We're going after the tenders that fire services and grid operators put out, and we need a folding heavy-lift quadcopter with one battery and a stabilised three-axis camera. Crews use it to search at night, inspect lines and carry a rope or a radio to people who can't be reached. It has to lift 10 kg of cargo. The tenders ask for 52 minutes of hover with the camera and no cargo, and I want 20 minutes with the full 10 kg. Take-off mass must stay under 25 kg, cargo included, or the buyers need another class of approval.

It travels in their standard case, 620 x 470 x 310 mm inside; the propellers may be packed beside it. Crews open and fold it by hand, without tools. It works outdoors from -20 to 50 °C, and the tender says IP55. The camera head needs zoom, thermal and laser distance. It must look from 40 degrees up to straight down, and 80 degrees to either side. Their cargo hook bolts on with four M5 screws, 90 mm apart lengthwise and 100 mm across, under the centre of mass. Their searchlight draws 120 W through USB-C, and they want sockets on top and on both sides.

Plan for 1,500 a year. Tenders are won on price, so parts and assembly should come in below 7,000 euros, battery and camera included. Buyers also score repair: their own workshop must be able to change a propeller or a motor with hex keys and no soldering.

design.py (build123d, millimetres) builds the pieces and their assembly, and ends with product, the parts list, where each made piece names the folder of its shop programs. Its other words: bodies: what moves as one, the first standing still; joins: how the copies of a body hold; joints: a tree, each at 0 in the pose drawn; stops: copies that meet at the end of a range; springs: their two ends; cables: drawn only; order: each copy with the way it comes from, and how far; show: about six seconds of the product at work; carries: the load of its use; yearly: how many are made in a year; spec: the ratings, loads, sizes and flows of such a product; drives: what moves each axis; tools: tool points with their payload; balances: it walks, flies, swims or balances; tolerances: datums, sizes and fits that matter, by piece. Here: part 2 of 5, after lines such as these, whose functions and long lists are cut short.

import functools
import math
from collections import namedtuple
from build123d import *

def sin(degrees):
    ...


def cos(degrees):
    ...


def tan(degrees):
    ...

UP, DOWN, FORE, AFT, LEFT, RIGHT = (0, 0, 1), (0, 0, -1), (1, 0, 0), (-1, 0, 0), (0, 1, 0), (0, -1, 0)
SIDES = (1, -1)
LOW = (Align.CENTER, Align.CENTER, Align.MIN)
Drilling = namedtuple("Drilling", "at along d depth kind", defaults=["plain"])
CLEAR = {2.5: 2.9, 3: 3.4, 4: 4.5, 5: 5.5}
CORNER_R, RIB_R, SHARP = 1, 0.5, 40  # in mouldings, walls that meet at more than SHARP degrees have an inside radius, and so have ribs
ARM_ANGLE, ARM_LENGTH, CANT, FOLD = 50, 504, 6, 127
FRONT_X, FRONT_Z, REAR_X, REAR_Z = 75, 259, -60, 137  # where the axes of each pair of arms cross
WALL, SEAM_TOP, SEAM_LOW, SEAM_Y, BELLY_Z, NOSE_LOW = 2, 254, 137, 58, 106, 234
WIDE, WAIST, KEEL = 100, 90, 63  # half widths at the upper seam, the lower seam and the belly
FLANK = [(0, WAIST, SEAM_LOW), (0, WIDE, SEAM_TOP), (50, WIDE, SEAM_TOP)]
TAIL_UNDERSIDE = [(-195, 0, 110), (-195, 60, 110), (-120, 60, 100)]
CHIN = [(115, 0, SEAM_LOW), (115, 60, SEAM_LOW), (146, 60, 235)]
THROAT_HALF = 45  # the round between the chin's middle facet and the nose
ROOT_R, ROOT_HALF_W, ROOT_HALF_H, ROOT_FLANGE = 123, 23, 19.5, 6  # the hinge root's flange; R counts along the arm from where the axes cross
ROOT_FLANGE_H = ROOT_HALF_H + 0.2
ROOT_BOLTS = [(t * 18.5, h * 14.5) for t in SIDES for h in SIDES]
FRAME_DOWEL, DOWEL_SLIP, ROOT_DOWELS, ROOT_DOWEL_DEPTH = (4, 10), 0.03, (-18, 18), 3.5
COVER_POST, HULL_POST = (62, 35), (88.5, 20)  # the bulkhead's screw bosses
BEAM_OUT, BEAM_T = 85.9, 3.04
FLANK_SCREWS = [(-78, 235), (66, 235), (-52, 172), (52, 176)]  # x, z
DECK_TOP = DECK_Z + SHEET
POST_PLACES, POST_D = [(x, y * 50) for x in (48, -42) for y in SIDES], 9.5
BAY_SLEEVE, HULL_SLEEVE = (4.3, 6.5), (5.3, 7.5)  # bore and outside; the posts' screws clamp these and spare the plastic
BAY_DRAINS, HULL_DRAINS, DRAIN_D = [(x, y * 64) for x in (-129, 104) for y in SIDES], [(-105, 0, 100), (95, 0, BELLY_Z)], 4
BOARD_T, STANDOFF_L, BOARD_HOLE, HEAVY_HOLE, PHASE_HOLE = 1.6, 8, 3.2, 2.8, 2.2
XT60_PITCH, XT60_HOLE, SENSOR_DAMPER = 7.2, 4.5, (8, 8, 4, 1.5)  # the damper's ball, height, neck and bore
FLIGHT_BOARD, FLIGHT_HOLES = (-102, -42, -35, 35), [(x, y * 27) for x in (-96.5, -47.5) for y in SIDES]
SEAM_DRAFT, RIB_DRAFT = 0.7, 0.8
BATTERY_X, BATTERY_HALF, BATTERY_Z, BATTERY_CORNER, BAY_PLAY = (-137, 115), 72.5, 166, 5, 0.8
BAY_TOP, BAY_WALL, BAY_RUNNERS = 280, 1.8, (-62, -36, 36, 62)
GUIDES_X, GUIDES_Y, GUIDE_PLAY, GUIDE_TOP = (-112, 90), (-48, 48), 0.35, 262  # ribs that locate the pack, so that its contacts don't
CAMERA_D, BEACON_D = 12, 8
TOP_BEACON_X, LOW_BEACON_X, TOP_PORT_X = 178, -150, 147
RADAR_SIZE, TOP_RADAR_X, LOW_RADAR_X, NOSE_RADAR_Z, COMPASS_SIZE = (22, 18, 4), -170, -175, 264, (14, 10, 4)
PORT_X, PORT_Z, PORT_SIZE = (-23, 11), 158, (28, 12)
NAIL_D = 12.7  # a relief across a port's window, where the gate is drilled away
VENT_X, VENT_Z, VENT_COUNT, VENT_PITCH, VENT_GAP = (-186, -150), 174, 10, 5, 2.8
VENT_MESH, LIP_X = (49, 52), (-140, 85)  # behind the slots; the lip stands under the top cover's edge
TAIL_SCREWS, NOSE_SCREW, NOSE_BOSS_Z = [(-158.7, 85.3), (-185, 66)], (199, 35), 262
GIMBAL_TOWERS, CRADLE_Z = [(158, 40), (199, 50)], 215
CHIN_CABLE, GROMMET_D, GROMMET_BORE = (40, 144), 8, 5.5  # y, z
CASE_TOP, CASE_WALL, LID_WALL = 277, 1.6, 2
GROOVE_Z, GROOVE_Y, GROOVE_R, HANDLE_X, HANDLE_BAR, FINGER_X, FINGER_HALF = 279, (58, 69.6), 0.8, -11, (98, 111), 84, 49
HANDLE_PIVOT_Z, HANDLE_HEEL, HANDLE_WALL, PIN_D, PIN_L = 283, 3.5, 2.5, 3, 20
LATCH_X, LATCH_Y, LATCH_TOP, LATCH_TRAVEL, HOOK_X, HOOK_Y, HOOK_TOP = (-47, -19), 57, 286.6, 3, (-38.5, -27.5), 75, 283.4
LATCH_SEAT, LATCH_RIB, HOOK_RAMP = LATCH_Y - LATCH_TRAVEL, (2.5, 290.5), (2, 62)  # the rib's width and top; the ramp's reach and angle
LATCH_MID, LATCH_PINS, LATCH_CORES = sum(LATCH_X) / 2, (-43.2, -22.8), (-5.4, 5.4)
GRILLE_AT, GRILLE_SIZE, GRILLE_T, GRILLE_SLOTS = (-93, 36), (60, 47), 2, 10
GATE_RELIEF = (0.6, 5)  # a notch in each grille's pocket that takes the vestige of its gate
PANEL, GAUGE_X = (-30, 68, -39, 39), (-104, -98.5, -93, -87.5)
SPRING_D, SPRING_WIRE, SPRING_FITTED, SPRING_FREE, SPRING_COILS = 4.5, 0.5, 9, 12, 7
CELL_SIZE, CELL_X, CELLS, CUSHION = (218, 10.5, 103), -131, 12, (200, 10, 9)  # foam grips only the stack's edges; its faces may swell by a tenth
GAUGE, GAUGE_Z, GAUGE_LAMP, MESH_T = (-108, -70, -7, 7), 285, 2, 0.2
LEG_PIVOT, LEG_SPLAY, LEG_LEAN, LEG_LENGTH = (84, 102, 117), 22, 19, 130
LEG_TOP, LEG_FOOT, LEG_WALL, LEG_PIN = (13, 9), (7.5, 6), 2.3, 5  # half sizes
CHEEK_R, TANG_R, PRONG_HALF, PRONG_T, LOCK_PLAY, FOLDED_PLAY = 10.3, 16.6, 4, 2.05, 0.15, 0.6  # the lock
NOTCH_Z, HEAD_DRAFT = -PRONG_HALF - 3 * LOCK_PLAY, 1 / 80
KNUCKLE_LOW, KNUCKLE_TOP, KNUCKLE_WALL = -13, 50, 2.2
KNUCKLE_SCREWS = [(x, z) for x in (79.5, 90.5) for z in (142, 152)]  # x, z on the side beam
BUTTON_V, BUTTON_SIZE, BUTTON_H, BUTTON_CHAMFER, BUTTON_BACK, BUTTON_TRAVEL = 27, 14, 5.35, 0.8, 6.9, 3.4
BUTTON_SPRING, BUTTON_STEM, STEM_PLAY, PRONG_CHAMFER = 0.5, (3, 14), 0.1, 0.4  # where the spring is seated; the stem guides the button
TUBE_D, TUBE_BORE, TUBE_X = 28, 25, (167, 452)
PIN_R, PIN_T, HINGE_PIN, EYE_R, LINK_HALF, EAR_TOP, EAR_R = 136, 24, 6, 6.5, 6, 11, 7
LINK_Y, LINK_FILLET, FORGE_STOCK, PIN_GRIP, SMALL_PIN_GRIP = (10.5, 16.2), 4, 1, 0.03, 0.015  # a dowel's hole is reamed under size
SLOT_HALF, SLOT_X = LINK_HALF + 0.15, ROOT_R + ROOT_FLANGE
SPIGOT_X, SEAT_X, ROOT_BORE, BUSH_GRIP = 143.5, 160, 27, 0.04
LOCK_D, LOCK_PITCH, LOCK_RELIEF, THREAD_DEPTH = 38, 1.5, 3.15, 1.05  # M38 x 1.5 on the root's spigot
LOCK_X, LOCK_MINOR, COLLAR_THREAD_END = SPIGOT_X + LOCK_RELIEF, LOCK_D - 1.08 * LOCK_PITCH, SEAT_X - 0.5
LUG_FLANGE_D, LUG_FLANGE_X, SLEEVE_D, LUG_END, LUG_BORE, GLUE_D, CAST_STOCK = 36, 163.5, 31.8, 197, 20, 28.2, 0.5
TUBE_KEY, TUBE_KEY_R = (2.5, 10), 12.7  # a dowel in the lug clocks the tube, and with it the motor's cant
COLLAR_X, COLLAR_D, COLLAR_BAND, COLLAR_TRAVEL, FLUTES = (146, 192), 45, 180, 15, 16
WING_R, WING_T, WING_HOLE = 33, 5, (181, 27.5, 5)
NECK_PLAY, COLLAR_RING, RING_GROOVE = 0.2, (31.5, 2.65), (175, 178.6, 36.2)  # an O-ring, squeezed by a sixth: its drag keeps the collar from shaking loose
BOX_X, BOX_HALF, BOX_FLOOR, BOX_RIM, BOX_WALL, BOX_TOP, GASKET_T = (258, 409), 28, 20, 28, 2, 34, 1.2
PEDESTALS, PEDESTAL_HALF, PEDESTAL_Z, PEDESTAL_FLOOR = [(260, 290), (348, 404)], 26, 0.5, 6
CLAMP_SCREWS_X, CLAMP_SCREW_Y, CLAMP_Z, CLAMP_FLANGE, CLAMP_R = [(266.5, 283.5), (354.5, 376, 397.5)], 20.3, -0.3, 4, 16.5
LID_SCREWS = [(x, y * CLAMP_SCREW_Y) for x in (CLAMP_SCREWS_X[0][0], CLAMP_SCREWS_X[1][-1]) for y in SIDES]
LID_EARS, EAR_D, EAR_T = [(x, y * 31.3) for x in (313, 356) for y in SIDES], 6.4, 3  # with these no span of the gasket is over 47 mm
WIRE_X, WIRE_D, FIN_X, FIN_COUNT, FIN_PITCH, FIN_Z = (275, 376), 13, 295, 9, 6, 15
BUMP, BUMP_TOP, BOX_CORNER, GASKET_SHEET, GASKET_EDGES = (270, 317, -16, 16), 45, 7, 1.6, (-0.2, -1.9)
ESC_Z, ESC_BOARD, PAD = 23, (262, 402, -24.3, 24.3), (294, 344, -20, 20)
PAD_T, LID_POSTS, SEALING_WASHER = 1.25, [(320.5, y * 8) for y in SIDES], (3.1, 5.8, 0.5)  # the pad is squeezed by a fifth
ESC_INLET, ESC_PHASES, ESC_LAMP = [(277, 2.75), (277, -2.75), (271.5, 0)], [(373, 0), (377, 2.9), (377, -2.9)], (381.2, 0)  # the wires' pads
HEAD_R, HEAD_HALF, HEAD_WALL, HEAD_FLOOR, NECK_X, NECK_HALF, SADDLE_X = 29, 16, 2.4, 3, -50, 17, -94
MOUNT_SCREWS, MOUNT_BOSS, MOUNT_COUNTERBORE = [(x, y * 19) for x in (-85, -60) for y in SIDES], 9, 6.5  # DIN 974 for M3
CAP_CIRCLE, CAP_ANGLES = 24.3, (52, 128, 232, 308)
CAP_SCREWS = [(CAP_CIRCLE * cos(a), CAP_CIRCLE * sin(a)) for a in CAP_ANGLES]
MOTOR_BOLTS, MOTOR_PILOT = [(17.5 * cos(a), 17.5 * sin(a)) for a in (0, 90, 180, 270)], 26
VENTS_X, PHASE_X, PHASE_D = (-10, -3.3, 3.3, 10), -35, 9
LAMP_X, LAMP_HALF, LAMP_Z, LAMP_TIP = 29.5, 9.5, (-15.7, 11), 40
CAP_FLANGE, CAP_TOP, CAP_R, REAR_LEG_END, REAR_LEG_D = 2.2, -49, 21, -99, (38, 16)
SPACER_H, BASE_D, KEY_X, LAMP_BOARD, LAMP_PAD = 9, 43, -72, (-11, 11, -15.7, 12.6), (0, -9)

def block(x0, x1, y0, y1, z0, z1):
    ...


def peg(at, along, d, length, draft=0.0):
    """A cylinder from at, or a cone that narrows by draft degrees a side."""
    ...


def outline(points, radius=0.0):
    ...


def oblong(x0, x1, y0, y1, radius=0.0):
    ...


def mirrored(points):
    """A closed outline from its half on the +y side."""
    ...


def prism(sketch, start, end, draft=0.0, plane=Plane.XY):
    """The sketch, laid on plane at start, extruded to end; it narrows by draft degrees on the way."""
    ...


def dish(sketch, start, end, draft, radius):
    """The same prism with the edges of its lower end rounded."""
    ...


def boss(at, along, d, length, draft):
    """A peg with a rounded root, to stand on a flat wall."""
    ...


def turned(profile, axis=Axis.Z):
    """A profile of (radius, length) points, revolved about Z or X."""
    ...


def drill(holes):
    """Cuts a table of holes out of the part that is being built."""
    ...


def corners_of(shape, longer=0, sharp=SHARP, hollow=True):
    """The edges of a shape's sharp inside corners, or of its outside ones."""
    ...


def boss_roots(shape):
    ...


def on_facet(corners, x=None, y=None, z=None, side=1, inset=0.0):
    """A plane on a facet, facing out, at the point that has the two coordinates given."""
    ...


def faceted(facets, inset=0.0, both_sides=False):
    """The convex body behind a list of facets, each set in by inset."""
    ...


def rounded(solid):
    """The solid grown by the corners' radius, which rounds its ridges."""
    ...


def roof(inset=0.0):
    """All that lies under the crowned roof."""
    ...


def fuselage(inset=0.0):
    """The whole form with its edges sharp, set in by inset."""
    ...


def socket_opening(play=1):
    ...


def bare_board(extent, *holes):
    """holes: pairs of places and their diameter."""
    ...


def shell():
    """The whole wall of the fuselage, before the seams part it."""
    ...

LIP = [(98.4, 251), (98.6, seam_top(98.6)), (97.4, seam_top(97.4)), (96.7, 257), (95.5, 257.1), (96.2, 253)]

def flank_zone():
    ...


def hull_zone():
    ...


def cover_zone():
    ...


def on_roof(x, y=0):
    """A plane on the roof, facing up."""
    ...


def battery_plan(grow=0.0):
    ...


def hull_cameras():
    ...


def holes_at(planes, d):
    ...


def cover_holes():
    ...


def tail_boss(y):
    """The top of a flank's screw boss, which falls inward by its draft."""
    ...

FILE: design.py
def cover_screws():
    """x, y and the height at which each boss of the top cover seats."""
    places = [(x, y, tail_boss(y + 3)) for x, y in TAIL_SCREWS] + [(*NOSE_SCREW, NOSE_BOSS_Z), (FRONT_X + COVER_POST[0], COVER_POST[1], FRONT_Z + ROOT_HALF_H)]
    return [(x, side * y, z) for x, y, z in places for side in SIDES]


def cover_counterbores():
    return [peg((x, y, z + 3), UP, 5, 297 - z, -RIB_DRAFT) for x, y, z in cover_screws()]


def roof_seat(x, length, width):
    """A flat pad under the roof for a bought module."""
    seat = on_roof(x).offset(-WALL - 0.5)
    return prism(oblong(x - length / 2, x + length / 2, -width / 2, width / 2, 2), 300, 270, 1).split(seat, Keep.TOP)


def top_window():
    width, length = PORT_SIZE
    return prism(oblong(TOP_PORT_X - length / 2, TOP_PORT_X + length / 2, -width / 2, width / 2, 2), 286.3, 295, -1)


def nose_valleys(shape):
    """Where the shoulders meet the nose."""
    return corners_of(shape, longer=15).filter_by(GeomType.LINE).filter_by_position(Axis.X, 183, 190)


def make_top_cover(machined=True):
    with BuildPart() as flank_rim:
        add(block(-200, -140, -WIDE, WIDE, SEAM_TOP - 1, SEAM_TOP + 0.7))
        add(fuselage(WALL + 0.1), mode=Mode.SUBTRACT)
    with BuildPart() as fittings:
        add([peg((x, y, z), UP, 8, 300 - z, -RIB_DRAFT) for x, y, z in cover_screws()])
        add([roof_seat(TOP_PORT_X, 20, 36), roof_seat(TOP_RADAR_X, 26, 26)])
        add(fuselage(WALL / 2), mode=Mode.INTERSECT)
        add(flank_rim.part, mode=Mode.SUBTRACT)
    with BuildPart() as cover:
        add(shell())
        add(cover_zone(), mode=Mode.INTERSECT)
        add(fittings.part)
        fillet(boss_roots(cover.part), RIB_R)
        fillet(nose_valleys(cover.part), CORNER_R)
        add(prism(battery_plan(BAY_PLAY + 0.15), BAY_TOP - 1, 300, RIB_DRAFT), mode=Mode.SUBTRACT)
        add(block(HOOK_X[0] - 1, HOOK_X[1] + 1, -78, 78, BAY_TOP - 1, HOOK_TOP + 0.2), mode=Mode.SUBTRACT)  # the battery's latches catch here
        add(top_window(), mode=Mode.SUBTRACT)
        add(cover_counterbores(), mode=Mode.SUBTRACT)
        add([peg((x, y, z), UP, CLEAR[2.5], 3) for x, y, z in cover_screws()], mode=Mode.SUBTRACT)
        if machined:
            drill(cover_holes())
    return cover.part


def knuckle_notch():
    """Where the leg's knuckle passes through flank and hull to the side beam."""
    x = LEG_PIVOT[0]
    section = outline([(x - 16.2, 120), (x + 20.5, 120), (x + 19.8, 138), (x + 11.2, 168.8), (x - 10, 168.8), (x - 15.8, 142)])
    return prism(section, -BEAM_OUT + 8, -BEAM_OUT - 20, -1, Plane.XZ)


def flank_holes(side=1):
    relief = Drilling(tuple(on_facet(FLANK, x=PORT_X[1], z=PORT_Z, side=side, inset=-0.6).origin), (0, -side, 0), NAIL_D, WALL + 1.3)
    return [relief] + [Drilling((x, side * y, SEAM_TOP), DOWN, 3.5, 4.6) for x, y in TAIL_SCREWS]


def make_left_flank(machined=True):
    with BuildSketch() as lip:
        add(outline(LIP))
        fillet(lip.vertices().sort_by_distance(LIP[2])[0], RIB_R)
    with BuildPart() as fittings:
        add([peg((x, BEAM_OUT, z), LEFT, 8, 14, -1) for x, z in FLANK_SCREWS])
        for x, y in TAIL_SCREWS:
            add(prism(oblong(x - 4.5, x + 4.5, SEAM_TOP - 4.3, SEAM_TOP + 1), 4 - y, -y - 14, -1, Plane.XZ))
        add(fuselage(WALL / 2), mode=Mode.INTERSECT)
        add(prism(outline([(55, tail_boss(55)), (WIDE, tail_boss(WIDE)), (WIDE, 260), (55, 260)]), -200, -140, plane=Plane.YZ), mode=Mode.SUBTRACT)
    with BuildPart() as flank:
        add(shell())
        add(fittings.part)
        add(flank_zone(), mode=Mode.INTERSECT)
        add(prism(lip.sketch, *LIP_X, plane=Plane.YZ))
        fillet(boss_roots(flank.part), RIB_R)
        fillet(nose_valleys(flank.part) + corners_of(flank.part, longer=90).filter_by_position(Axis.Z, 0, SEAM_TOP - 1), CORNER_R)
        for x, z in FLANK_SCREWS:
            add([peg((x, BEAM_OUT, z), LEFT, 4, 4.8), peg((x, BEAM_OUT, z), LEFT, 3.9, 14, 0.8) & fuselage(WALL)], mode=Mode.SUBTRACT)
        for k in range(VENT_COUNT):
            z = VENT_Z + k * VENT_PITCH
            add(prism(oblong(*VENT_X, z, z + VENT_GAP - 0.8), -60, -105, -SEAM_DRAFT, Plane.XZ), mode=Mode.SUBTRACT)
        for x in PORT_X:
            window = oblong(x - PORT_SIZE[0] / 2, x + PORT_SIZE[0] / 2, PORT_Z - PORT_SIZE[1] / 2, PORT_Z + PORT_SIZE[1] / 2, 2)
            add(prism(window, -88, -95, plane=Plane.XZ), mode=Mode.SUBTRACT)
        add(knuckle_notch(), mode=Mode.SUBTRACT)
        if machined:
            drill(flank_holes())
    return flank.part


def make_right_flank(machined=True):
    with BuildPart() as flank:
        add(mirror(make_left_flank(machined), Plane.XZ, mode=Mode.PRIVATE))
    return flank.part


def chin_port():
    return on_facet(CHIN, y=CHIN_CABLE[0], z=CHIN_CABLE[1])


def hull_holes():
    beacon = on_facet(TAIL_UNDERSIDE, x=LOW_BEACON_X, y=0)
    belly = [Drilling((x, y, BELLY_Z), UP, HULL_SLEEVE[1] + 0.1, WALL) for x, y in POST_PLACES] + [Drilling(at, UP, DRAIN_D, WALL) for at in HULL_DRAINS]
    return belly + holes_at(hull_cameras(), CAMERA_D) + holes_at([beacon], BEACON_D) + holes_at([chin_port()], GROMMET_D - 0.1)


def hull_towers():
    return [peg((x, side * y, CRADLE_Z), UP, 7, 35, -1) for x, y in GIMBAL_TOWERS for side in SIDES]


def tower_bores():
    return [peg((x, side * y, CRADLE_Z + 8.5), UP, 3.6, 25, -1) for x, y in GIMBAL_TOWERS for side in SIDES]


def make_hull(machined=True):
    """Belly, chin, tail and the underside of the nose."""
    with BuildPart() as towers:
        add(hull_towers())
        add(fuselage(WALL / 2), mode=Mode.SUBTRACT)
    with BuildPart() as bosses:
        for side in SIDES:
            add(peg((FRONT_X + HULL_POST[0], side * HULL_POST[1], FRONT_Z - ROOT_HALF_H), DOWN, 8, 8, -1))
            add(peg((NOSE_SCREW[0], side * NOSE_SCREW[1], NOSE_BOSS_Z), DOWN, 7, 26, -RIB_DRAFT))
        add(fuselage(WALL / 2), mode=Mode.INTERSECT)
    with BuildPart() as hull:
        add(shell())
        add(hull_zone(), mode=Mode.INTERSECT)
        add([towers.part, bosses.part])
        fillet([edge for edge in boss_roots(hull.part) if abs(edge.center().Y) < THROAT_HALF], RIB_R)
        for side in SIDES:
            add(peg((FRONT_X + HULL_POST[0], side * HULL_POST[1], 230), UP, CLEAR[3], 12), mode=Mode.SUBTRACT)
            add([peg((NOSE_SCREW[0], side * NOSE_SCREW[1], NOSE_BOSS_Z), DOWN, *size) for size in ((3.5, 4.8), (3.3, 20.5, RIB_DRAFT))], mode=Mode.SUBTRACT)
            for x, y in GIMBAL_TOWERS:
                add(peg((x, side * y, CRADLE_Z), UP, 2.3, 9), mode=Mode.SUBTRACT)
            x = LEG_PIVOT[0]
            add(prism(oblong(x - 16.2, x + 20.5, *sorted((side * (BEAM_OUT - 0.4), side * 110))), 125, 140, -1), mode=Mode.SUBTRACT)
        add(tower_bores(), mode=Mode.SUBTRACT)
        if machined:
            drill(hull_holes())
    return hull.part


def bay_room(inset=0.0):
    return dish(battery_plan(BAY_PLAY + inset), BAY_TOP, DECK_TOP + BAY_WALL - inset, SEAM_DRAFT, CORNER_R + inset)


def bay_guides():
    floor, (x0, x1) = DECK_TOP + BAY_WALL, BATTERY_X
    places = [(x, side * BATTERY_HALF) for x in GUIDES_X for side in SIDES] + [(x, y) for x in (x0, x1) for y in GUIDES_Y]
    with BuildPart() as guides:
        add([prism(oblong(x - 2, x + 2, y - 2, y + 2), floor, GUIDE_TOP + 8, 0.6) for x, y in places])
        add(bay_room(BAY_WALL / 2), mode=Mode.INTERSECT)
        add(bay_room(GUIDE_PLAY - BAY_PLAY), mode=Mode.SUBTRACT)
        add(prism(battery_plan(BAY_PLAY + 0.2), GUIDE_TOP + 8, GUIDE_TOP - 5, 5), mode=Mode.SUBTRACT)  # the lead-in
    return guides.part


def damper_pockets():
    return [peg((x, y, DECK_TOP), UP, SENSOR_DAMPER[0], 2.2, 3) for x, y in FLIGHT_HOLES]


def make_battery_bay():
    """An open tub that leads rain past the boards; the battery stands on its runners"""
    floor = DECK_TOP + BAY_WALL
    with BuildPart() as bay:
        add(bay_room(BAY_WALL))
        add(bay_room(), mode=Mode.SUBTRACT)
        for y in BAY_RUNNERS:
            add(prism(oblong(-125, 85, y - 0.8, y + 0.8, 0.7), floor, BATTERY_Z, 2))
        add(prism(socket_opening(1.9), floor, BATTERY_Z - 0.4, 2))  # a kerb round the socket
        fillet(corners_of(bay.part), RIB_R)
        add(bay_guides())
        add([peg((x, y, floor), UP, SENSOR_DAMPER[0] + 3.4, 2.2, 3) for x, y in FLIGHT_HOLES])  # hoods over the flight board's dampers
        add(damper_pockets(), mode=Mode.SUBTRACT)
        add(prism(socket_opening(0.3), DECK_TOP, BATTERY_Z, -1), mode=Mode.SUBTRACT)
        for places, d in ((POST_PLACES, BAY_SLEEVE[1] + 0.1), (BAY_DRAINS, DRAIN_D)):
            add([peg((x, y, DECK_TOP), UP, d, BAY_WALL) for x, y in places], mode=Mode.SUBTRACT)
        add(block(HOOK_X[0] - 1, HOOK_X[1] + 1, -78, 78, BAY_TOP - 1.5, BAY_TOP), mode=Mode.SUBTRACT)
    return bay.part


def make_port_cover():
    """A silicone plug; its tongue fills the USB-C mouth of 8.4 x 2.6."""
    with BuildPart() as plug:
        with BuildSketch():
            RectangleRounded(PORT_SIZE[0] + 0.2, PORT_SIZE[1] + 0.2, 2)
        extrude(amount=WALL + 0.3)
        with BuildSketch():
            SlotOverall(8.4, 2.6)
        extrude(amount=-1.2)
        with Locations((PORT_SIZE[0] / 2 - 3, 0, WALL - 0.7)):
            Box(1.6, 7, 1, align=LOW, mode=Mode.SUBTRACT)  # for a fingernail
    return plug.part


# ================================================================ battery
def case_room(inset=0.0):
    return dish(battery_plan(inset - CASE_WALL), CASE_TOP, BATTERY_Z + CASE_WALL - inset, SEAM_DRAFT, CORNER_R + inset)


def make_battery_case():
    with BuildPart() as case:
        add(case_room(CASE_WALL))
        add(case_room(), mode=Mode.SUBTRACT)
        add(prism(socket_opening(0.1), BATTERY_Z, BATTERY_Z + CASE_WALL), mode=Mode.SUBTRACT)
        add(prism(oblong(CELL_X + CELL_SIZE[0] + 0.4, CELL_X + CELL_SIZE[0] + 2, -60, 60), BATTERY_Z + CASE_WALL, BATTERY_Z + 9, 1))  # holds the cells back
        fillet(corners_of(case.part), RIB_R)
    return case.part


def groove_plan():
    """The hollow in the lid for the handle and the fingers; its square ends stop the raised handle."""
    (y0, y1), heel = GROOVE_Y, HANDLE_X - HANDLE_HEEL
    with BuildSketch() as plan:
        add(outline(mirrored([(HANDLE_BAR[1] + 1, y1), (heel, y1), (heel, y0), (HANDLE_BAR[0] - 0.5, y0), (HANDLE_BAR[0] - 0.5, FINGER_HALF), (FINGER_X, FINGER_HALF)])))
        fillet(plan.vertices().filter_by_position(Axis.X, FINGER_X - 1, HANDLE_BAR[1] + 2), CORNER_R)
    return plan.sketch


def lid_hollows():
    pockets = [oblong(LATCH_X[0] - RIB_R, LATCH_X[1] + RIB_R, *sorted((side * LATCH_SEAT, side * GROOVE_Y[1])), RIB_R + 0.1) for side in SIDES]
    hollows = [dish(plan, GROOVE_Z, 296, -1, radius) for plan, radius in [(groove_plan(), GROOVE_R)] + [(pocket, RIB_R) for pocket in pockets]]
    hollows.append(prism(oblong(*PANEL, 2), 285, 296) - roof(0.4))
    for side in SIDES:
        hollows.append(prism(oblong(HOOK_X[0] - 0.2, HOOK_X[1] + 0.2, *sorted((side * 65, side * 78))), GROOVE_Z, 296, -1))
        hollows.append(grille_seat(side) * prism(oblong(-GRILLE_SIZE[1] / 2, GRILLE_SIZE[1] / 2, -GRILLE_SIZE[0] / 2, GRILLE_SIZE[0] / 2, 2), 0, 6, -7))
        hollows.append(grille_seat(side) * prism(oblong(0, GRILLE_SIZE[1] / 2 + GATE_RELIEF[0], -GATE_RELIEF[1] / 2, GATE_RELIEF[1] / 2, 0.5), 0, 6, -7))
    return hollows


def grille_seat(side):
    return on_roof(GRILLE_AT[0], side * GRILLE_AT[1]).offset(-GRILLE_T - MESH_T).location


def lid_holes():
    pins = [(x, GROOVE_Z + 3.7) for x in LATCH_PINS] + [(HANDLE_X, HANDLE_PIVOT_Z)]
    return [Drilling((x, side * BATTERY_HALF, z), (0, -side, 0), PIN_D, PIN_L + 1, "ream") for x, z in pins for side in SIDES]


def lid_vault():
    """The room under the lid, between its hollows."""
    wall, under = LID_WALL + CORNER_R, CASE_TOP - CORNER_R
    with BuildPart() as room:
        add(prism(battery_plan(-wall - 1.2), CASE_TOP - 3, 296, 1))
        add(roof(wall), mode=Mode.INTERSECT)
        for side in SIDES:
            for x, y in ((125, GROOVE_Y[0]), (LATCH_X[1] + wall, LATCH_SEAT)):
                add(prism(oblong(LATCH_X[0] - RIB_R - wall, x, *sorted((side * (y - wall), side * 80))), under, 296, -1), mode=Mode.SUBTRACT)
        for x, half in ((FINGER_X, FINGER_HALF + wall), (HANDLE_BAR[0] - 0.5, 70)):
            add(prism(oblong(x - wall, 125, -half, half), under, 296, -1), mode=Mode.SUBTRACT)
    return rounded(room.part)


def make_battery_lid(machined=True):
    frame = oblong(-GRILLE_SIZE[1] / 2 - 2, GRILLE_SIZE[1] / 2 + 2, -GRILLE_SIZE[0] / 2 - 2, GRILLE_SIZE[0] / 2 + 2, 3)
    with BuildPart() as lid:
        add(prism(battery_plan(), CASE_TOP, 296, 1))
        add(roof(), mode=Mode.INTERSECT)
        add(prism(battery_plan(-CASE_WALL - 0.15), CASE_TOP, CASE_TOP - 2.5))  # the lip that sets it on the case
        add(lid_vault() - [grille_seat(side) * prism(frame, -1.5, 5, -8) for side in SIDES], mode=Mode.SUBTRACT)
        add(lid_hollows(), mode=Mode.SUBTRACT)
        for side in SIDES:
            air = oblong(GRILLE_AT[0] - GRILLE_SIZE[0] / 2 + 2.5, GRILLE_AT[0] + GRILLE_SIZE[0] / 2 - 2.5,
                         side * GRILLE_AT[1] - GRILLE_SIZE[1] / 2 + 2.5, side * GRILLE_AT[1] + GRILLE_SIZE[1] / 2 - 2.5, 1)
            add(prism(air, CASE_TOP, 296), mode=Mode.SUBTRACT)
        add([peg((x, 0, GAUGE_Z), UP, GAUGE_LAMP, 10) for x in GAUGE_X], mode=Mode.SUBTRACT)
        if machined:
            drill(lid_holes())
    return lid.part


def make_battery_grille():
    length, width = GRILLE_SIZE
    with BuildPart() as grille:
        with BuildSketch():
            RectangleRounded(width - 0.2, length - 0.2, 2)
            with GridLocations(0, (length - 3) / GRILLE_SLOTS, 1, GRILLE_SLOTS):
                Rectangle(width - 6, 2.4, mode=Mode.SUBTRACT)
        extrude(amount=GRILLE_T)
    return grille.part


def handle_holes():
    return [Drilling((HANDLE_X, side * GROOVE_Y[1], HANDLE_PIVOT_Z), (0, -side, 0), PIN_D + 0.1, GROOVE_Y[1] - GROOVE_Y[0]) for side in SIDES]


def handle_plan(inset=0.0, heel=HANDLE_X - HANDLE_HEEL):
    y0, y1, (x0, x1) = GROOVE_Y[0] + 0.3 + inset, GROOVE_Y[1] - 0.3 - inset, HANDLE_BAR
    return outline(mirrored([(x1 - inset, y1), (heel, y1), (heel, y0), (x0 + inset, y0)]))


def handle_room():
    bottom = HANDLE_PIVOT_Z - HANDLE_HEEL
    with BuildPart() as room:
        add(prism(handle_plan(HANDLE_WALL, HANDLE_X - HANDLE_HEEL + HANDLE_WALL), bottom, 295, 1.5))
        add(roof(HANDLE_WALL + 0.1), mode=Mode.INTERSECT)
        fillet(corners_of(room.part, hollow=False).filter_by_position(Axis.Z, bottom + 1, 295), CORNER_R)
    return room.part


def make_battery_handle(machined=True):
    heel, bottom = HANDLE_X - HANDLE_HEEL, HANDLE_PIVOT_Z - HANDLE_HEEL
    with BuildPart() as handle:
        add(prism(handle_plan(), bottom, 295, 1))
        add(roof(), mode=Mode.INTERSECT)
        with BuildSketch(Plane.XZ):
            add(outline([(heel - 1, bottom - 1), (HANDLE_X, bottom - 1), (HANDLE_X, bottom + 2 * HANDLE_HEEL), (HANDLE_X + 5, bottom + 2 * HANDLE_HEEL),
                         (HANDLE_X + 8, 292), (heel - 1, 292)]))
            with Locations((HANDLE_X, HANDLE_PIVOT_Z)):
                Circle(HANDLE_HEEL, mode=Mode.SUBTRACT)
        extrude(amount=80, both=True, mode=Mode.SUBTRACT)
        add(handle_room(), mode=Mode.SUBTRACT)
        if machined:
            drill(handle_holes())
    return handle.part


def latch_bores():
    pocket = peg((0, LATCH_Y, 0), LEFT, SPRING_D + 0.4, SPRING_FITTED - LATCH_TRAVEL, 0.6)
    cores = [prism(oblong(x - 1.1, x + 1.1, -2.1, 2.1), -LATCH_Y, 2 - GROOVE_Y[1], 1, Plane.XZ) for x in LATCH_CORES]
    return [pocket, peg((0, LATCH_Y, 0), LEFT, 3, GROOVE_Y[1] - LATCH_Y + 1, 0.6), *cores] + [peg((x - LATCH_MID, LATCH_Y, 0), LEFT, PIN_D + 0.45, GROOVE_Y[1] - LATCH_Y, 0.5) for x in LATCH_PINS]


def make_battery_latch():
    """Drawn for the left side, about its spring. A finger pulls it inward by its rib; the steep ramp under its hook lets the battery in."""
    half, low, mid = (LATCH_X[1] - LATCH_X[0]) / 2, GROOVE_Z + 0.1, GROOVE_Z + 3.7
    hook, (reach, angle) = (HOOK_X[1] - HOOK_X[0]) / 2, HOOK_RAMP
    with BuildPart() as latch:
        add(prism(oblong(-half, half, low - mid, LATCH_TOP - mid), -LATCH_Y, -GROOVE_Y[1], 0.6, Plane.XZ))
        chamfer(latch.edges().filter_by(Axis.X).sort_by(Axis.Z)[:2], RIB_R)  # clear of the rounds in its pocket
        add(prism(oblong(2 - half, half - 2, 0, LATCH_RIB[1] - mid, 1.5), -LATCH_Y, -LATCH_Y - LATCH_RIB[0], 2, Plane.XZ))
        add(prism(oblong(-hook, hook, low - mid + 0.15, 3.3), 1 - GROOVE_Y[1], -HOOK_Y, 0.7, Plane.XZ))
        with BuildSketch(Plane.YZ):
            add(outline([(HOOK_Y - reach, low - mid), (HOOK_Y + 1, low - mid + (reach + 1) * tan(angle)), (HOOK_Y + 1, low - mid)]))
            add(oblong(BATTERY_HALF - 0.2, HOOK_Y + 1, HOOK_TOP - mid, 5))
        extrude(amount=hook + 1, both=True, mode=Mode.SUBTRACT)
        add(latch_bores(), mode=Mode.SUBTRACT)
    return latch.part


def make_latch_spring():
    with BuildPart() as spring:
        Cylinder(SPRING_D / 2, SPRING_FITTED, align=LOW)
        Cylinder(SPRING_D / 2 - SPRING_WIRE, SPRING_FITTED, align=LOW, mode=Mode.SUBTRACT)
    return spring.part


# ================================================================ front legs
def leg_frame(side=1):
    return Pos(LEG_PIVOT[0], side * LEG_PIVOT[1], LEG_PIVOT[2]) * Rot(side * LEG_SPLAY, 0, 0)


def octagon(half_x, half_y, z):
    cut = 0.42 * half_y
    points = mirrored([(half_x, half_y - cut), (half_x - cut, half_y), (cut - half_x, half_y), (-half_x, half_y - cut)])
    return Wire.make_polygon([(x, y, z) for x, y in points])


def leg_room():
    (top_x, top_y), (foot_x, foot_y) = LEG_TOP, LEG_FOOT
    return Solid.make_loft([octagon(foot_x - LEG_WALL, foot_y - LEG_WALL, 3 - LEG_LENGTH), octagon(top_x - LEG_WALL, top_y - LEG_WALL, 0),
                            octagon(*(half - LEG_WALL + 20 * HEAD_DRAFT for half in LEG_TOP), 20)], True)


def leg_holes():
    return [Drilling((0, LEG_TOP[1], 0), RIGHT, LEG_PIN + 0.1, 2 * LEG_TOP[1])]


def tang_plan():
    """It fills the turn between the two places of the button's prong: leg down and leg folded."""
    notch = oblong(-PRONG_HALF - FOLDED_PLAY, 30, 0, 30)
    with BuildSketch() as plan:
        Circle(TANG_R)
        add(oblong(-LEG_TOP[0], LEG_TOP[0], PRONG_HALF + LOCK_PLAY, 30), mode=Mode.INTERSECT)
        add(Rot(0, 0, -LEG_LEAN) * notch, mode=Mode.SUBTRACT)
    return plan.sketch


def tang_wall(low, high):
    """The section of the leg's outer wall, with its draft."""
    inner, outer = LEG_TOP[1] - LEG_WALL, LEG_TOP[1]
    return [(inner + HEAD_DRAFT * low, low), (outer - HEAD_DRAFT * low, low), (outer - HEAD_DRAFT * high, high), (inner + HEAD_DRAFT * high, high)]


def make_left_leg(machined=True):
    """A tapered tube with two round cheeks; the outer one carries the tang."""
    with BuildPart() as leg:
        add(Solid.make_loft([octagon(*LEG_FOOT, -LEG_LENGTH), octagon(*LEG_TOP, 0), octagon(*(half - 20 * HEAD_DRAFT for half in LEG_TOP), 20)], True))
        chamfer(leg.edges().group_by(Axis.Z)[0], 1.2)
        add(leg_room(), mode=Mode.SUBTRACT)
        with BuildSketch(Plane.XZ):
            add(outline([(-20, NOTCH_Z), (-CHEEK_R, NOTCH_Z), (-CHEEK_R, 0), (0, 2), (20, 2), (20, 25), (-20, 25)]))
            Circle(CHEEK_R, mode=Mode.SUBTRACT)
        extrude(amount=12, both=True, mode=Mode.SUBTRACT)
        add(prism(outline(tang_wall(0, 20)), -20, 20, plane=Plane.YZ) & prism(tang_plan(), 0, -12, plane=Plane.XZ))
        if machined:
            drill(leg_holes())
    return leg.part


def make_right_leg(machined=True):
    with BuildPart() as leg:
        add(mirror(make_left_leg(machined), Plane.XZ, mode=Mode.PRIVATE))
    return leg.part


def knuckle_facets():
    beam = [tuple((leg_frame().inverse() * Pos(x, BEAM_OUT, z)).position) for x, z in ((0, 130), (50, 130), (0, 160))]
    low, top = KNUCKLE_LOW, KNUCKLE_TOP
    return [beam, [(0, 11.7, low), (0, 11.05, top), (10, 11.7, low)], [(0, -11.7, low), (10, -11.7, low), (0, -11.05, top)],
            [(19.6, 0, low), (19.6, 10, low), (19.3, 0, 12)], [(19.3, 0, 12), (19.3, 10, 12), (10, 0, top)],
            [(-15.6, 0, low), (-15.1, 0, 24), (-15.6, 10, low)], [(-15.1, 0, 24), (-9, 0, top), (-15.1, 10, 24)],
            [(0, 0, top), (10, 0, top), (0, 10, top)]]


def leg_slot():
    """The folded leg lies in it."""
    return prism(oblong(-35, -10, -9.5, 9.5), KNUCKLE_LOW - 1, 12.3, 0.6)


@functools.cache
def knuckle_room():
    with BuildPart() as room:
        add(faceted(knuckle_facets(), KNUCKLE_WALL))
        add(block(-30, 30, -30, 30, KNUCKLE_LOW - 1, 60), mode=Mode.INTERSECT)
        pad = leg_frame().inverse() * block(0, 200, 0, BEAM_OUT + 5, 0, 300)
        add(pad.split(Plane.XY.offset(18), Keep.TOP), mode=Mode.SUBTRACT)  # metal for the screws
        seat = BUTTON_BACK - BUTTON_TRAVEL
        add(prism(oblong(-3.8, 3.8, -12, seat - 0.25), BUTTON_V - 5, KNUCKLE_TOP, -1), mode=Mode.SUBTRACT)  # the spring's seat and the button's stop
        for side in SIDES:  # ribs that guide the button's flange and take the lock's load
            add(prism(oblong(*sorted((side * (BUTTON_SIZE / 2 + 1.95), side * 25)), 4.8, 12), BUTTON_V - 8, KNUCKLE_TOP, -1), mode=Mode.SUBTRACT)
        add(leg_slot())
    return room.part

def knuckle_window():
    """Formed by a slide: the button's window and the pocket for its spring."""
    half = BUTTON_SIZE / 2 + 0.15
    return [prism(oblong(-half, half, BUTTON_V - half, BUTTON_V + half, 1.5), -8, -40, plane=Plane.XZ), peg((0, BUTTON_SPRING, BUTTON_V), LEFT, SPRING_D + 0.4, 9)]


def knuckle_holes(side=1):
    to_knuckle = leg_frame(side).inverse()
    holes = [Drilling(tuple((to_knuckle * Pos(x, side * BEAM_OUT, z)).position), (0, side * cos(LEG_SPLAY), -sin(LEG_SPLAY)), 3, 6.1, "blind tap") for x, z in KNUCKLE_SCREWS]
    guide = Drilling((0, side * BUTTON_SPRING, BUTTON_V), (0, -side, 0), BUTTON_STEM[0] + STEM_PLAY, 9.5, "seat")
    return holes + [guide, Drilling((0, side * 11.6, 0), (0, -side, 0), LEG_PIN - PIN_GRIP, 23.2, "ream")]


def make_left_knuckle(machined=True):
    with BuildPart() as knuckle:
        add(faceted(knuckle_facets()))
        split(bisect_by=Plane.XY.offset(KNUCKLE_LOW), keep=Keep.TOP)
        add([knuckle_room(), *knuckle_window()], mode=Mode.SUBTRACT)
        if machined:
            drill(knuckle_holes())
    return knuckle.part


def make_right_knuckle(machined=True):
    with BuildPart() as knuckle:
        add(mirror(make_left_knuckle(machined), Plane.XZ, mode=Mode.PRIVATE))
    return knuckle.part


def button_flange():
    half, neck, tip = BUTTON_SIZE / 2 + 1.5, BUTTON_V - TANG_R - 0.5, BUTTON_V - CHEEK_R - 0.3
    side = [(half, -half), (half, half - 1), (PRONG_HALF, neck), (PRONG_HALF, tip)]
    with BuildSketch() as plan:
        add(outline(side + [(-x, y) for x, y in reversed(side)]))
        fillet(plan.vertices().filter_by_position(Axis.Y, -half, neck), 2.5)
    return plan.sketch


def button_pad():
    return oblong(-BUTTON_SIZE / 2, BUTTON_SIZE / 2, -BUTTON_SIZE / 2, BUTTON_SIZE / 2, 1.5)


def button_holes():
    return [Drilling((0, 0, 0), UP, SPRING_D + 0.4, BUTTON_SPRING + SPRING_FITTED - BUTTON_BACK, "seat"), Drilling((0, 0, BUTTON_H), DOWN, BUTTON_STEM[0] - PIN_GRIP, BUTTON_H, "ream")]


def make_leg_button():
    """z is the way it is pressed against; pushed in, its prong dives under the leg's tang."""
    with BuildPart() as button:
        extrude(button_flange(), PRONG_T)
        chamfer(button.edges().group_by(Axis.Z)[-1], PRONG_CHAMFER)  # leads the prong past the tang
        extrude(button_pad(), BUTTON_H)
        chamfer(button.edges().group_by(Axis.Z)[-1], BUTTON_CHAMFER)  # leads it back into its window
        drill(button_holes())
    return button.part


# ================================================================ arm hinge
def root_holes():
    holes = [Drilling((SLOT_X, t, h), AFT, CLEAR[4], ROOT_FLANGE) for t, h in ROOT_BOLTS]
    holes += [Drilling((ROOT_R, t, 0), FORE, FRAME_DOWEL[0] + DOWEL_SLIP, ROOT_DOWEL_DEPTH, "blind ream") for t in ROOT_DOWELS]
    return holes + [Drilling((PIN_R, PIN_T, EAR_TOP), DOWN, HINGE_PIN - PIN_GRIP, 2 * EAR_TOP, "ream")]


def root_spigot(machined=True):
    """Radius and length from the flange's back to the seat: the barrel, a relief, and the collar's thread."""
    r, core = LOCK_D / 2, LOCK_D / 2 - THREAD_DEPTH
    barrel = [(r + 0.9, ROOT_R - CAST_STOCK), (r + 0.55, SPIGOT_X)]
    return barrel + ([(core, SPIGOT_X), (core, LOCK_X), (r, LOCK_X), (r, SEAT_X - THREAD_DEPTH), (core, SEAT_X)] if machined else [(r + 0.25, SEAT_X + CAST_STOCK)])


def root_bore():
    return peg((ROOT_R - CAST_STOCK, 0, 0), FORE, ROOT_BORE + 1.5, SEAT_X + 2 * CAST_STOCK - ROOT_R, 1.2)


def cast_slot():
    """The slot before it is milled."""
    return prism(oblong(0, 40, 2.1 - SLOT_HALF, SLOT_HALF - 2.1), SLOT_X + CAST_STOCK, SEAT_X + 1, -3, Plane.YZ)


def make_hinge_root(machined=True):
    """Flange, two ears for the pin, and a threaded spigot with a slot for the lug's link."""
    spigot, reach = root_spigot(machined), PIN_T + EAR_R
    with BuildPart() as root:
        plan = outline(mirrored([(-ROOT_HALF_W, ROOT_FLANGE_H), (ROOT_HALF_W, ROOT_FLANGE_H), (ROOT_HALF_W, EAR_TOP + 3), (reach + 0.3, EAR_TOP + 0.4)]), 1.5)
        add(prism(plan, ROOT_R - CAST_STOCK, SLOT_X, 1, Plane.YZ))
        add(turned([(0, spigot[0][1]), *spigot, (0, spigot[-1][1])], Axis.X))
        with BuildPart(mode=Mode.PRIVATE) as ears:
            add(prism(oblong(12, reach + 0.15, -EAR_TOP - 0.1, EAR_TOP + 0.1), SLOT_X, PIN_R + EAR_R, 0.8, Plane.YZ))
            with BuildSketch():
                add(outline([(SLOT_X, 10), (PIN_R + EAR_R - 0.2, 10), (PIN_R + EAR_R - 0.2, PIN_T), (PIN_R, PIN_T), (PIN_R, reach + 1), (SLOT_X, reach + 1)]))
                with Locations((PIN_R, PIN_T)):
                    Circle(EAR_R - 0.2)
            extrude(amount=15, both=True, mode=Mode.INTERSECT)
        add(ears.part)
        add(root_bore(), mode=Mode.SUBTRACT)
        if machined:
            add([block(SLOT_X, SEAT_X + 1, 0, 40, -SLOT_HALF, SLOT_HALF), block(ROOT_R - 1, ROOT_R, -40, 40, -40, 40)], mode=Mode.SUBTRACT)
            drill(root_holes())
        else:
            add(cast_slot(), mode=Mode.SUBTRACT)
    return root.part


def link_corners():
    """From the eye round the heel to the foot. Folded right back, the heel lies on the floor of the root's slot."""
    pin = Vector(PIN_R, PIN_T)
    rim = [pin + Vector(EYE_R, 0).rotate(Axis.Z, angle) for angle in (220, 155, 90)]
    heel = [pin + Vector(SLOT_X - PIN_R, y).rotate(Axis.Z, -FOLD) for y in (0, 5.5)]
    return [Vector(141, LINK_Y[0]), *rim, *heel, Vector(heel[1].X, LINK_Y[1])]


def link_plan():
    toe, *rim, heel_start, heel_end, instep = link_corners()
    with BuildSketch() as plan:
        with BuildLine():
            ThreePointArc(*rim)
            Polyline(rim[2], heel_start, heel_end, instep, (SEAT_X + 2, LINK_Y[1]), (SEAT_X + 2, LINK_Y[0]), toe, rim[0])
        make_face()
        fillet(plan.vertices().sort_by_distance(instep)[0], LINK_FILLET)
    return plan.sketch


def lug_holes():
    key = Drilling((SEAT_X, -TUBE_KEY_R, 0), FORE, TUBE_KEY[0] - SMALL_PIN_GRIP, TUBE_X[0] - SEAT_X, "ream")
    return [Drilling((PIN_R, PIN_T, LINK_HALF), DOWN, HINGE_PIN + 2, 2 * LINK_HALF, "ream"), key]


def lock_cone(r):
    """A point of the 45 degree cone behind the lug's flange, on which the collar pulls."""
    return r, LUG_FLANGE_X + LUG_FLANGE_D / 2 - r


def lug_profile():
    """Radius and length: the flange, its cone, the sleeve that the collar slides on, and the tube's socket."""
    flange, r, glue = LUG_FLANGE_D / 2, SLEEVE_D / 2, GLUE_D / 2
    return [(flange, SEAT_X), lock_cone(flange), lock_cone(r), (r, LUG_END - 1.5), (r - 0.6, LUG_END),
            (glue + 0.5, LUG_END), (glue, LUG_END - 0.5), (glue, TUBE_X[0]), (LUG_BORE / 2, TUBE_X[0]), (LUG_BORE / 2, SEAT_X)]


def make_hinge_lug():
    """Bonded on the tube. Locked, the collar clamps its flange on the end of the root's spigot; unlocked, its link carries the arm."""
    with BuildPart() as lug:
        add(turned(lug_profile(), Axis.X))
        extrude(link_plan(), LINK_HALF, both=True)
        add(block(SEAT_X, TUBE_X[0], LINK_Y[1], LUG_FLANGE_D, -10, 10), mode=Mode.SUBTRACT)  # the link's cutter runs out through the flange
        drill(lug_holes())
    return lug.part


def collar_bore(machined=True):
    """A union nut: the thread, its relief, the cone that pulls on the lug, and a neck with the O-ring's groove."""
    (x0, x1), r, minor, neck, (a, b, groove) = COLLAR_X, LOCK_D / 2, LOCK_MINOR / 2, (SLEEVE_D + NECK_PLAY) / 2, RING_GROOVE
    relief, mouth = (COLLAR_THREAD_END, COLLAR_THREAD_END + LOCK_RELIEF), [(19.2, COLLAR_BAND), (19.8, x1), (0, x1)]
    if machined:
        return [(0, x0), (r, x0), (r, relief[0]), (r + 0.15, relief[0]), (r + 0.15, relief[1]), (minor, relief[1]), lock_cone(minor), lock_cone(neck),
                (neck, a), (groove / 2, a), (groove / 2, b), (neck, b), (neck, COLLAR_BAND), *mouth]
    return [(0, x0), (minor - 0.3, x0), (minor - 0.6, LUG_FLANGE_X - 0.5), (neck - 0.3, LUG_FLANGE_X + 1.6), (neck - 0.55, COLLAR_BAND), *mouth]


def collar_holes():
    x, r, d = WING_HOLE
    return [Drilling((x, WING_T / 2, side * r), RIGHT, d, WING_T) for side in SIDES]


def make_lock_collar(machined=True):
    (x0, x1), r = COLLAR_X, COLLAR_D / 2
    with BuildPart() as collar:
        add(turned([(0, x0), (r - 0.45, x0), (r, COLLAR_BAND), (r - 0.25, x1 - 1), (r - 1, x1), (0, x1)], Axis.X))
        # Slanted flutes, as wedges that draw off the die
        flute = Solid.make_loft([Wire.make_polygon([(x, a - 0.6, r + 1), (x, a, r - deep), (x, b, r - deep), (x, b + 0.6, r + 1)])
                                 for x, a, b, deep in ((x0 - 0.1, -2.4, 2.6, 1.3), (COLLAR_BAND - 1.5, 0.6, 2.1, 0.7))], True)
        add([flute.rotate(Axis.X, (k + 0.5) * 360 / FLUTES) for k in range(FLUTES)], mode=Mode.SUBTRACT)
        for side in SIDES:
            with BuildPart(mode=Mode.PRIVATE) as wing:
                add([prism(oblong(-WING_T / 2, WING_T / 2, 20, WING_R), COLLAR_BAND, x, 1.5, Plane.YZ) for x in (168, x1)])
                add(prism(outline([(169, 19), (176, WING_R + 0.5), (186.5, WING_R + 0.5), (x1 - 0.5, 21), (x1 - 0.5, 19)]), -4, 4, plane=Plane.XZ), mode=Mode.INTERSECT)
            add(wing.part.rotate(Axis.X, 90 - 90 * side))
        add(turned(collar_bore(machined), Axis.X), mode=Mode.SUBTRACT)
        if machined:
            drill(collar_holes())
    return collar.part


# ================================================================ speed controller
def box_plan(grow=0.0):
    return oblong(BOX_X[0] - grow, BOX_X[1] + grow, -BOX_HALF - grow, BOX_HALF + grow, BOX_CORNER + grow)


def tube_seat(d=TUBE_D):
    return peg((200, 0, 0), FORE, d, 260)


def board_columns():
    """x0, x1, y0 and y1 of the four columns that the board is clamped on."""
    ends = [-6 if x < sum(BOX_X) / 2 else 4.4 for x, _ in LID_SCREWS]
    return [(*sorted((x + end, x - math.copysign(3.2, end))), *sorted((y + math.copysign(4.5, y), y - math.copysign(3.2, y)))) for (x, y), end in zip(LID_SCREWS, ends)]


@functools.cache
def housing_room():
    with BuildPart() as room:
        add(prism(box_plan(-BOX_WALL), BOX_RIM, BOX_FLOOR + BOX_WALL, 2))
        for x0, x1 in PEDESTALS:
            add(prism(oblong(x0 + 2.2, x1 - 2.2, 2.2 - PEDESTAL_HALF, PEDESTAL_HALF - 2.2, 3), BOX_FLOOR + BOX_WALL, PEDESTAL_Z + PEDESTAL_FLOOR, 2))
        add(tube_seat(TUBE_D + 4.6), mode=Mode.SUBTRACT)
        add([prism(oblong(*column, 2), ESC_Z, PEDESTAL_Z, -1.2) for column in board_columns()], mode=Mode.SUBTRACT)
    return room.part


def housing_holes():
    holes = [Drilling((x, y, ESC_Z), DOWN, 3, 7, "blind tap") for x, y in LID_SCREWS] + [Drilling((x, y, BOX_RIM), DOWN, 2.5, BOX_RIM - BOX_FLOOR, "tap") for x, y in LID_EARS]
    for x in sum(CLAMP_SCREWS_X, ()):
        kind = "blind tap" if x in (LID_SCREWS[0][0], LID_SCREWS[-1][0]) else "tap"
        holes += [Drilling((x, side * CLAMP_SCREW_Y, PEDESTAL_Z), UP, 3, PEDESTAL_FLOOR, kind) for side in SIDES]
    return holes


def wire_ports():
    return [peg((x, 0, 9), UP, WIRE_D - 0.3, 10, -2) for x in WIRE_X]


def ear_plans():
    return [oblong(x - EAR_D / 2, x + EAR_D / 2, *sorted((math.copysign(BOX_HALF - 4.5, y), y + math.copysign(EAR_D / 2, y))), EAR_D / 2 - 0.2) for x, y in LID_EARS]


def make_controller_housing(machined=True):
    """A finned tray on two hollow saddles; the wires come up through these from the tube."""
    with BuildPart() as housing:
        add([prism(plan, BOX_RIM, BOX_FLOOR, 1.5) for plan in (box_plan(), *ear_plans())])
        for x0, x1 in PEDESTALS:
            add(prism(oblong(x0, x1, -PEDESTAL_HALF, PEDESTAL_HALF, 4.5), BOX_FLOOR, PEDESTAL_Z, 1.5))
        for k in range(FIN_COUNT):
            x = FIN_X + k * FIN_PITCH
            add(prism(oblong(x - 1.1, x + 1.1, -24, 24), BOX_FLOOR, FIN_Z, 4))
        add([tube_seat(), housing_room(), *wire_ports()], mode=Mode.SUBTRACT)
        if machined:
            drill(housing_holes())
    return housing.part


def lid_room():
    with BuildPart() as room:
        add(prism(box_plan(-BOX_WALL), BOX_RIM + GASKET_T, BOX_TOP - 1.8, 8))
        fillet(room.edges().group_by(Axis.Z)[-1], CORNER_R)
        add(prism(oblong(BUMP[0] + 1.8, BUMP[1] - 1.8, BUMP[2] + 1.8, BUMP[3] - 1.8, 3), BOX_TOP - 1.8, BUMP_TOP - 1.8, 5))
        fillet(room.edges().group_by(Axis.Z)[-1], CORNER_R)
    return room.part


def lid_counterbores():
    return [peg((x, y, BOX_RIM + 1.5), UP, 6, 6, -1) for x, y in LID_SCREWS]


def make_controller_lid():
    """Its four bosses clamp the board, and two posts press it on its pad; the bump holds the capacitors."""
    ceiling = BOX_TOP - 1.8
    with BuildPart() as lid:
        add(prism(box_plan(), BOX_RIM + GASKET_T, BOX_TOP, 8))
        add(prism(oblong(*BUMP, 4.5), BOX_TOP, BUMP_TOP, 5))
        chamfer(lid.edges().group_by(Axis.Z)[-1], 1)
        fillet(corners_of(lid.part), CORNER_R)
        add([prism(plan, BOX_RIM + GASKET_T, BOX_RIM + GASKET_T + EAR_T, 2) for plan in ear_plans()])
        add([peg((x, y, BOX_RIM + GASKET_T), DOWN, EAR_D - 0.6, GASKET_T, 2) for x, y in LID_EARS])  # they seat on the housing and set the gasket's squeeze
        add([lid_room()] + [peg((x, y, BOX_RIM), UP, CLEAR[2.5], GASKET_T + EAR_T) for x, y in LID_EARS], mode=Mode.SUBTRACT)
        for x, y in LID_SCREWS:
            add([boss((x, y, ceiling), DOWN, 9, ceiling - BOX_RIM, 1), peg((x, y, BOX_RIM), DOWN, 6.4, BOX_RIM - ESC_Z - BOARD_T, 1)])
        add([boss((x, y, ceiling), DOWN, 3.2, ceiling - ESC_Z - BOARD_T, 1) for x, y in LID_POSTS])
        add(lid_counterbores() + [peg((x, y, ESC_Z), UP, CLEAR[3], 8) for x, y in LID_SCREWS], mode=Mode.SUBTRACT)
    return lid.part


def make_controller_gasket():
    """Silicone sponge, stuck on the housing's rim and squeezed by a quarter"""
    with BuildPart() as gasket:
        with BuildSketch(Plane.XY.offset(BOX_RIM)):
            add(box_plan(GASKET_EDGES[0]))
            add(box_plan(GASKET_EDGES[1]), mode=Mode.SUBTRACT)
        extrude(amount=GASKET_SHEET)
    return gasket.part


def make_controller_board():
    return bare_board(ESC_BOARD, (LID_SCREWS, BOARD_HOLE), (ESC_INLET[:2], HEAVY_HOLE), (ESC_PHASES, PHASE_HOLE))


def clamp_cap(k, band=False):
    """Half a pipe with two flanges; it stops short of its saddle, so that the screws squeeze the tube."""
    x0, x1 = PEDESTALS[k]
    with BuildPart() as cap:
        add(tube_seat(2 * CLAMP_R))
        add(block(x0, x1, -30, 30, CLAMP_Z - CLAMP_FLANGE, CLAMP_Z))
        if band:
            middle = (x0 + x1) / 2
            add(peg((x0, 0, 4.5), FORE, 2 * PEDESTAL_HALF - 1.5, x1 - x0) & prism(oblong(middle - 2.7, middle + 2.7, -30, 30), CLAMP_Z, -25, 2))
        add(prism(oblong(x0 + 0.5, x1 - 0.5, 0.5 - PEDESTAL_HALF, PEDESTAL_HALF - 0.5, 4), CLAMP_Z, -25, 1), mode=Mode.INTERSECT)
        add(tube_seat(), mode=Mode.SUBTRACT)
        for side in SIDES:
            add([peg((x, side * CLAMP_SCREW_Y, 0), DOWN, CLEAR[3], 6) for x in CLAMP_SCREWS_X[k]], mode=Mode.SUBTRACT)
    return cap.part


def make_narrow_clamp():
    return clamp_cap(0, band=True)


def make_wide_clamp():
    return clamp_cap(1)


# ================================================================ motor mount, lamp, antenna cap and rear leg
def head_plan(inset=0.0):
    """A round head that tapers to the neck, with a flat nose for the lamp."""
    r, neck, x = HEAD_R - inset, NECK_HALF - inset, NECK_X + inset
    nose = LAMP_HALF + 4.8 - inset
    rim = [(r * cos(a), r * sin(a)) for a in (110, 75)] + [(math.sqrt(r * r - nose * nose), nose)]
    with BuildSketch() as plan:
        with BuildLine():
            Polyline((x, 0), (x, neck), rim[0])
            ThreePointArc(*rim)
            Polyline(rim[2], (LAMP_X - inset, nose), (LAMP_X - inset, 0))
            mirror(about=Plane.XZ)
        make_face()
    return plan.sketch


@functools.cache
def mount_room():
    with BuildPart() as room:
        add(prism(head_plan(HEAD_WALL), -HEAD_HALF, HEAD_HALF - HEAD_FLOOR, 1))
        add([prism(Rot(0, 0, a) * oblong(CAP_CIRCLE - 3.8, 40, -3.8, 3.8, 3.6), HEAD_HALF, -HEAD_HALF, 1) for a in CAP_ANGLES], mode=Mode.SUBTRACT)
        for side in SIDES:  # ribs behind the lamp's board
            add(prism(outline([(x, side * y) for x, y in ((20.6, 8.3), (23.2, 8.3), (23.2, 11.4), (25, 11.4), (25, 20), (17, 20))]), HEAD_HALF, -8, 1), mode=Mode.SUBTRACT)
        with BuildSketch(Plane.YZ.offset(NECK_X - 0.1)):  # the wires' way from the tube
            Circle(10.5)
            add(outline([(-10.5, 0), (10.5, 0), (11, -HEAD_HALF), (-11, -HEAD_HALF)]))
        extrude(amount=4)
        add(prism(oblong(LAMP_X - 5, LAMP_X + 2, -LAMP_HALF - 0.5, LAMP_HALF + 0.5), -HEAD_HALF, LAMP_Z[1] + 0.2, 0.8))
    return room.part


def mount_vents(side):
    return [prism(oblong(x - 1.2, x + 1.2, -7, 7, 1), -side * 23.5, -side * 32, -2, Plane.XZ) for x in VENTS_X]


def mount_holes():
    holes = [Drilling((x, y, HEAD_HALF), DOWN, CLEAR[4], HEAD_FLOOR) for x, y in MOTOR_BOLTS]
    holes += [Drilling((0, 0, HEAD_HALF), DOWN, MOTOR_PILOT, HEAD_FLOOR), Drilling((PHASE_X, 0, HEAD_HALF), DOWN, PHASE_D, HEAD_FLOOR)]
    holes += [Drilling((x, y, -HEAD_HALF), UP, 3, 7, "blind tap") for x, y in CAP_SCREWS]
    return holes + [Drilling((x, y, PEDESTAL_Z), UP, 3, 7.5, "tap") for x, y in MOUNT_SCREWS]


def saddle(start, way):
    """Half of the clamp that grips the tube's end, with its four bosses."""
    r = MOUNT_BOSS / 2
    with BuildPart() as half:
        add(peg((SADDLE_X - 1, 0, 0), FORE, 2 * CLAMP_R, NECK_X - SADDLE_X + 3))
        add(prism(oblong(SADDLE_X, NECK_X + (2 if way > 0 else -0.4), -30, 30), start, way * 20, 1.5), mode=Mode.INTERSECT)
        for x, y in MOUNT_SCREWS:
            add(prism(oblong(x - r, x + r, *sorted((math.copysign(10, y), y + math.copysign(r, y))), r - 0.2), start, start + way * 7.5, 1.5))
        add(peg((SADDLE_X - 2, 0, 0), FORE, TUBE_D, NECK_X - SADDLE_X + 2), mode=Mode.SUBTRACT)
    return half.part


def make_motor_mount(machined=True):
    with BuildPart() as mount:
        add([prism(head_plan(), PEDESTAL_Z, h * HEAD_HALF, 1) for h in SIDES])
        add(saddle(PEDESTAL_Z, 1))
        add([mount_room(), *mount_vents(1), *mount_vents(-1)], mode=Mode.SUBTRACT)
        add(peg((KEY_X, 0, TUBE_D / 2 + 0.5), DOWN, 3.8, 1.9, 3))  # sets the cant
        if machined:
            drill(mount_holes())
    return mount.part


def make_mount_clamp():
    with BuildPart() as clamp:
        add(saddle(CLAMP_Z, -1))
        for x, y in MOUNT_SCREWS:
            add([peg((x, y, 0), DOWN, CLEAR[3], 5, -2), peg((x, y, CLAMP_Z - CLAMP_FLANGE), DOWN, MOUNT_COUNTERBORE, 12, -1)], mode=Mode.SUBTRACT)
    return clamp.part


def lens_section(x, shrink):
    half, (z0, z1) = LAMP_HALF - shrink, LAMP_Z
    return (Plane.YZ.offset(x) * oblong(-half, half, z0 + shrink, z1 - shrink, min(3 + shrink, half - 0.5))).face()


def lens_room():
    return Solid.make_loft([lens_section(x, s).outer_wire() for x, s in ((LAMP_X - 4.8, 1.8), (LAMP_X + 5, 2.2), (LAMP_TIP - 1.8, 4.4))], True)


def make_lamp_lens():
    with BuildPart() as lens:
        loft([lens_section(x, s) for x, s in ((LAMP_X - 3.2, 0), (LAMP_X + 5.5, 0.3), (LAMP_TIP, 3.2))], ruled=True)
        add(prism(oblong(-LAMP_HALF - 1.6, LAMP_HALF + 1.6, LAMP_Z[0], LAMP_Z[1] + 1.2, 1), LAMP_X - 4.6, LAMP_X - 3.1, plane=Plane.YZ))
        add(lens_room(), mode=Mode.SUBTRACT)
    return lens.part


def make_lamp_board():
    with BuildPart() as board:
        with BuildSketch():
            add(oblong(*LAMP_BOARD, 1))
        extrude(amount=BOARD_T)
    return board.part


def cap_pockets():
    return [peg((x, y, -HEAD_HALF - CAP_FLANGE), DOWN, 6, 35, -0.8) for x, y in CAP_SCREWS]


def cap_profile(inset=0.0):
    return [(0, -HEAD_HALF), (HEAD_R - 0.8 - 1.4 * inset, -HEAD_HALF), (HEAD_R - 0.9 - 1.4 * inset, -HEAD_HALF - CAP_FLANGE), (CAP_R + 1.3 - inset, -28 + inset / 2),
            (CAP_R - 0.5 - inset, CAP_TOP + 1.2 + inset), (CAP_R - 1.7 - inset, CAP_TOP + inset), (0, CAP_TOP + inset)]


def head_cover(body, room, root=0):
    """A flange that shuts the mount's open side, with a hollow body on it."""
    with BuildPart() as cover:
        add(prism(head_plan(0.3), -HEAD_HALF, -HEAD_HALF - CAP_FLANGE, 3))
        add(body)
        if root:
            fillet(corners_of(cover.part, sharp=20), root)
        add([room, *cap_pockets()] + [peg((x, y, -HEAD_HALF), DOWN, CLEAR[3], 3) for x, y in CAP_SCREWS], mode=Mode.SUBTRACT)
    return cover.part


def cap_room():
    with BuildPart() as room:
        add(turned(cap_profile(1.8)))
        add([peg((x, y, -HEAD_HALF), DOWN, 9.2, 35, -0.8) for x, y in CAP_SCREWS], mode=Mode.SUBTRACT)
    return room.part


def make_antenna_cap():
    return head_cover(turned(cap_profile()), cap_room())


def rear_leg_cone(inset=0.0):
    top, foot = REAR_LEG_D[0] / 2 - inset, REAR_LEG_D[1] / 2 - inset
    with BuildPart() as cone:
        add(turned([(0, -HEAD_HALF), (top + 1, -HEAD_HALF), (top, -HEAD_HALF - 5), (foot, REAR_LEG_END + 1.2 * inset), (0, REAR_LEG_END + 1.2 * inset)]))
        fillet(cone.edges().group_by(Axis.Z)[0], CORNER_R if inset else 1.5)
    return cone.part


def leg_drain():
    """Level with the floor inside"""
    return [Drilling((-REAR_LEG_D[1] / 2 - 1, 0, REAR_LEG_END + 4), FORE, 2.5, 3.8)]
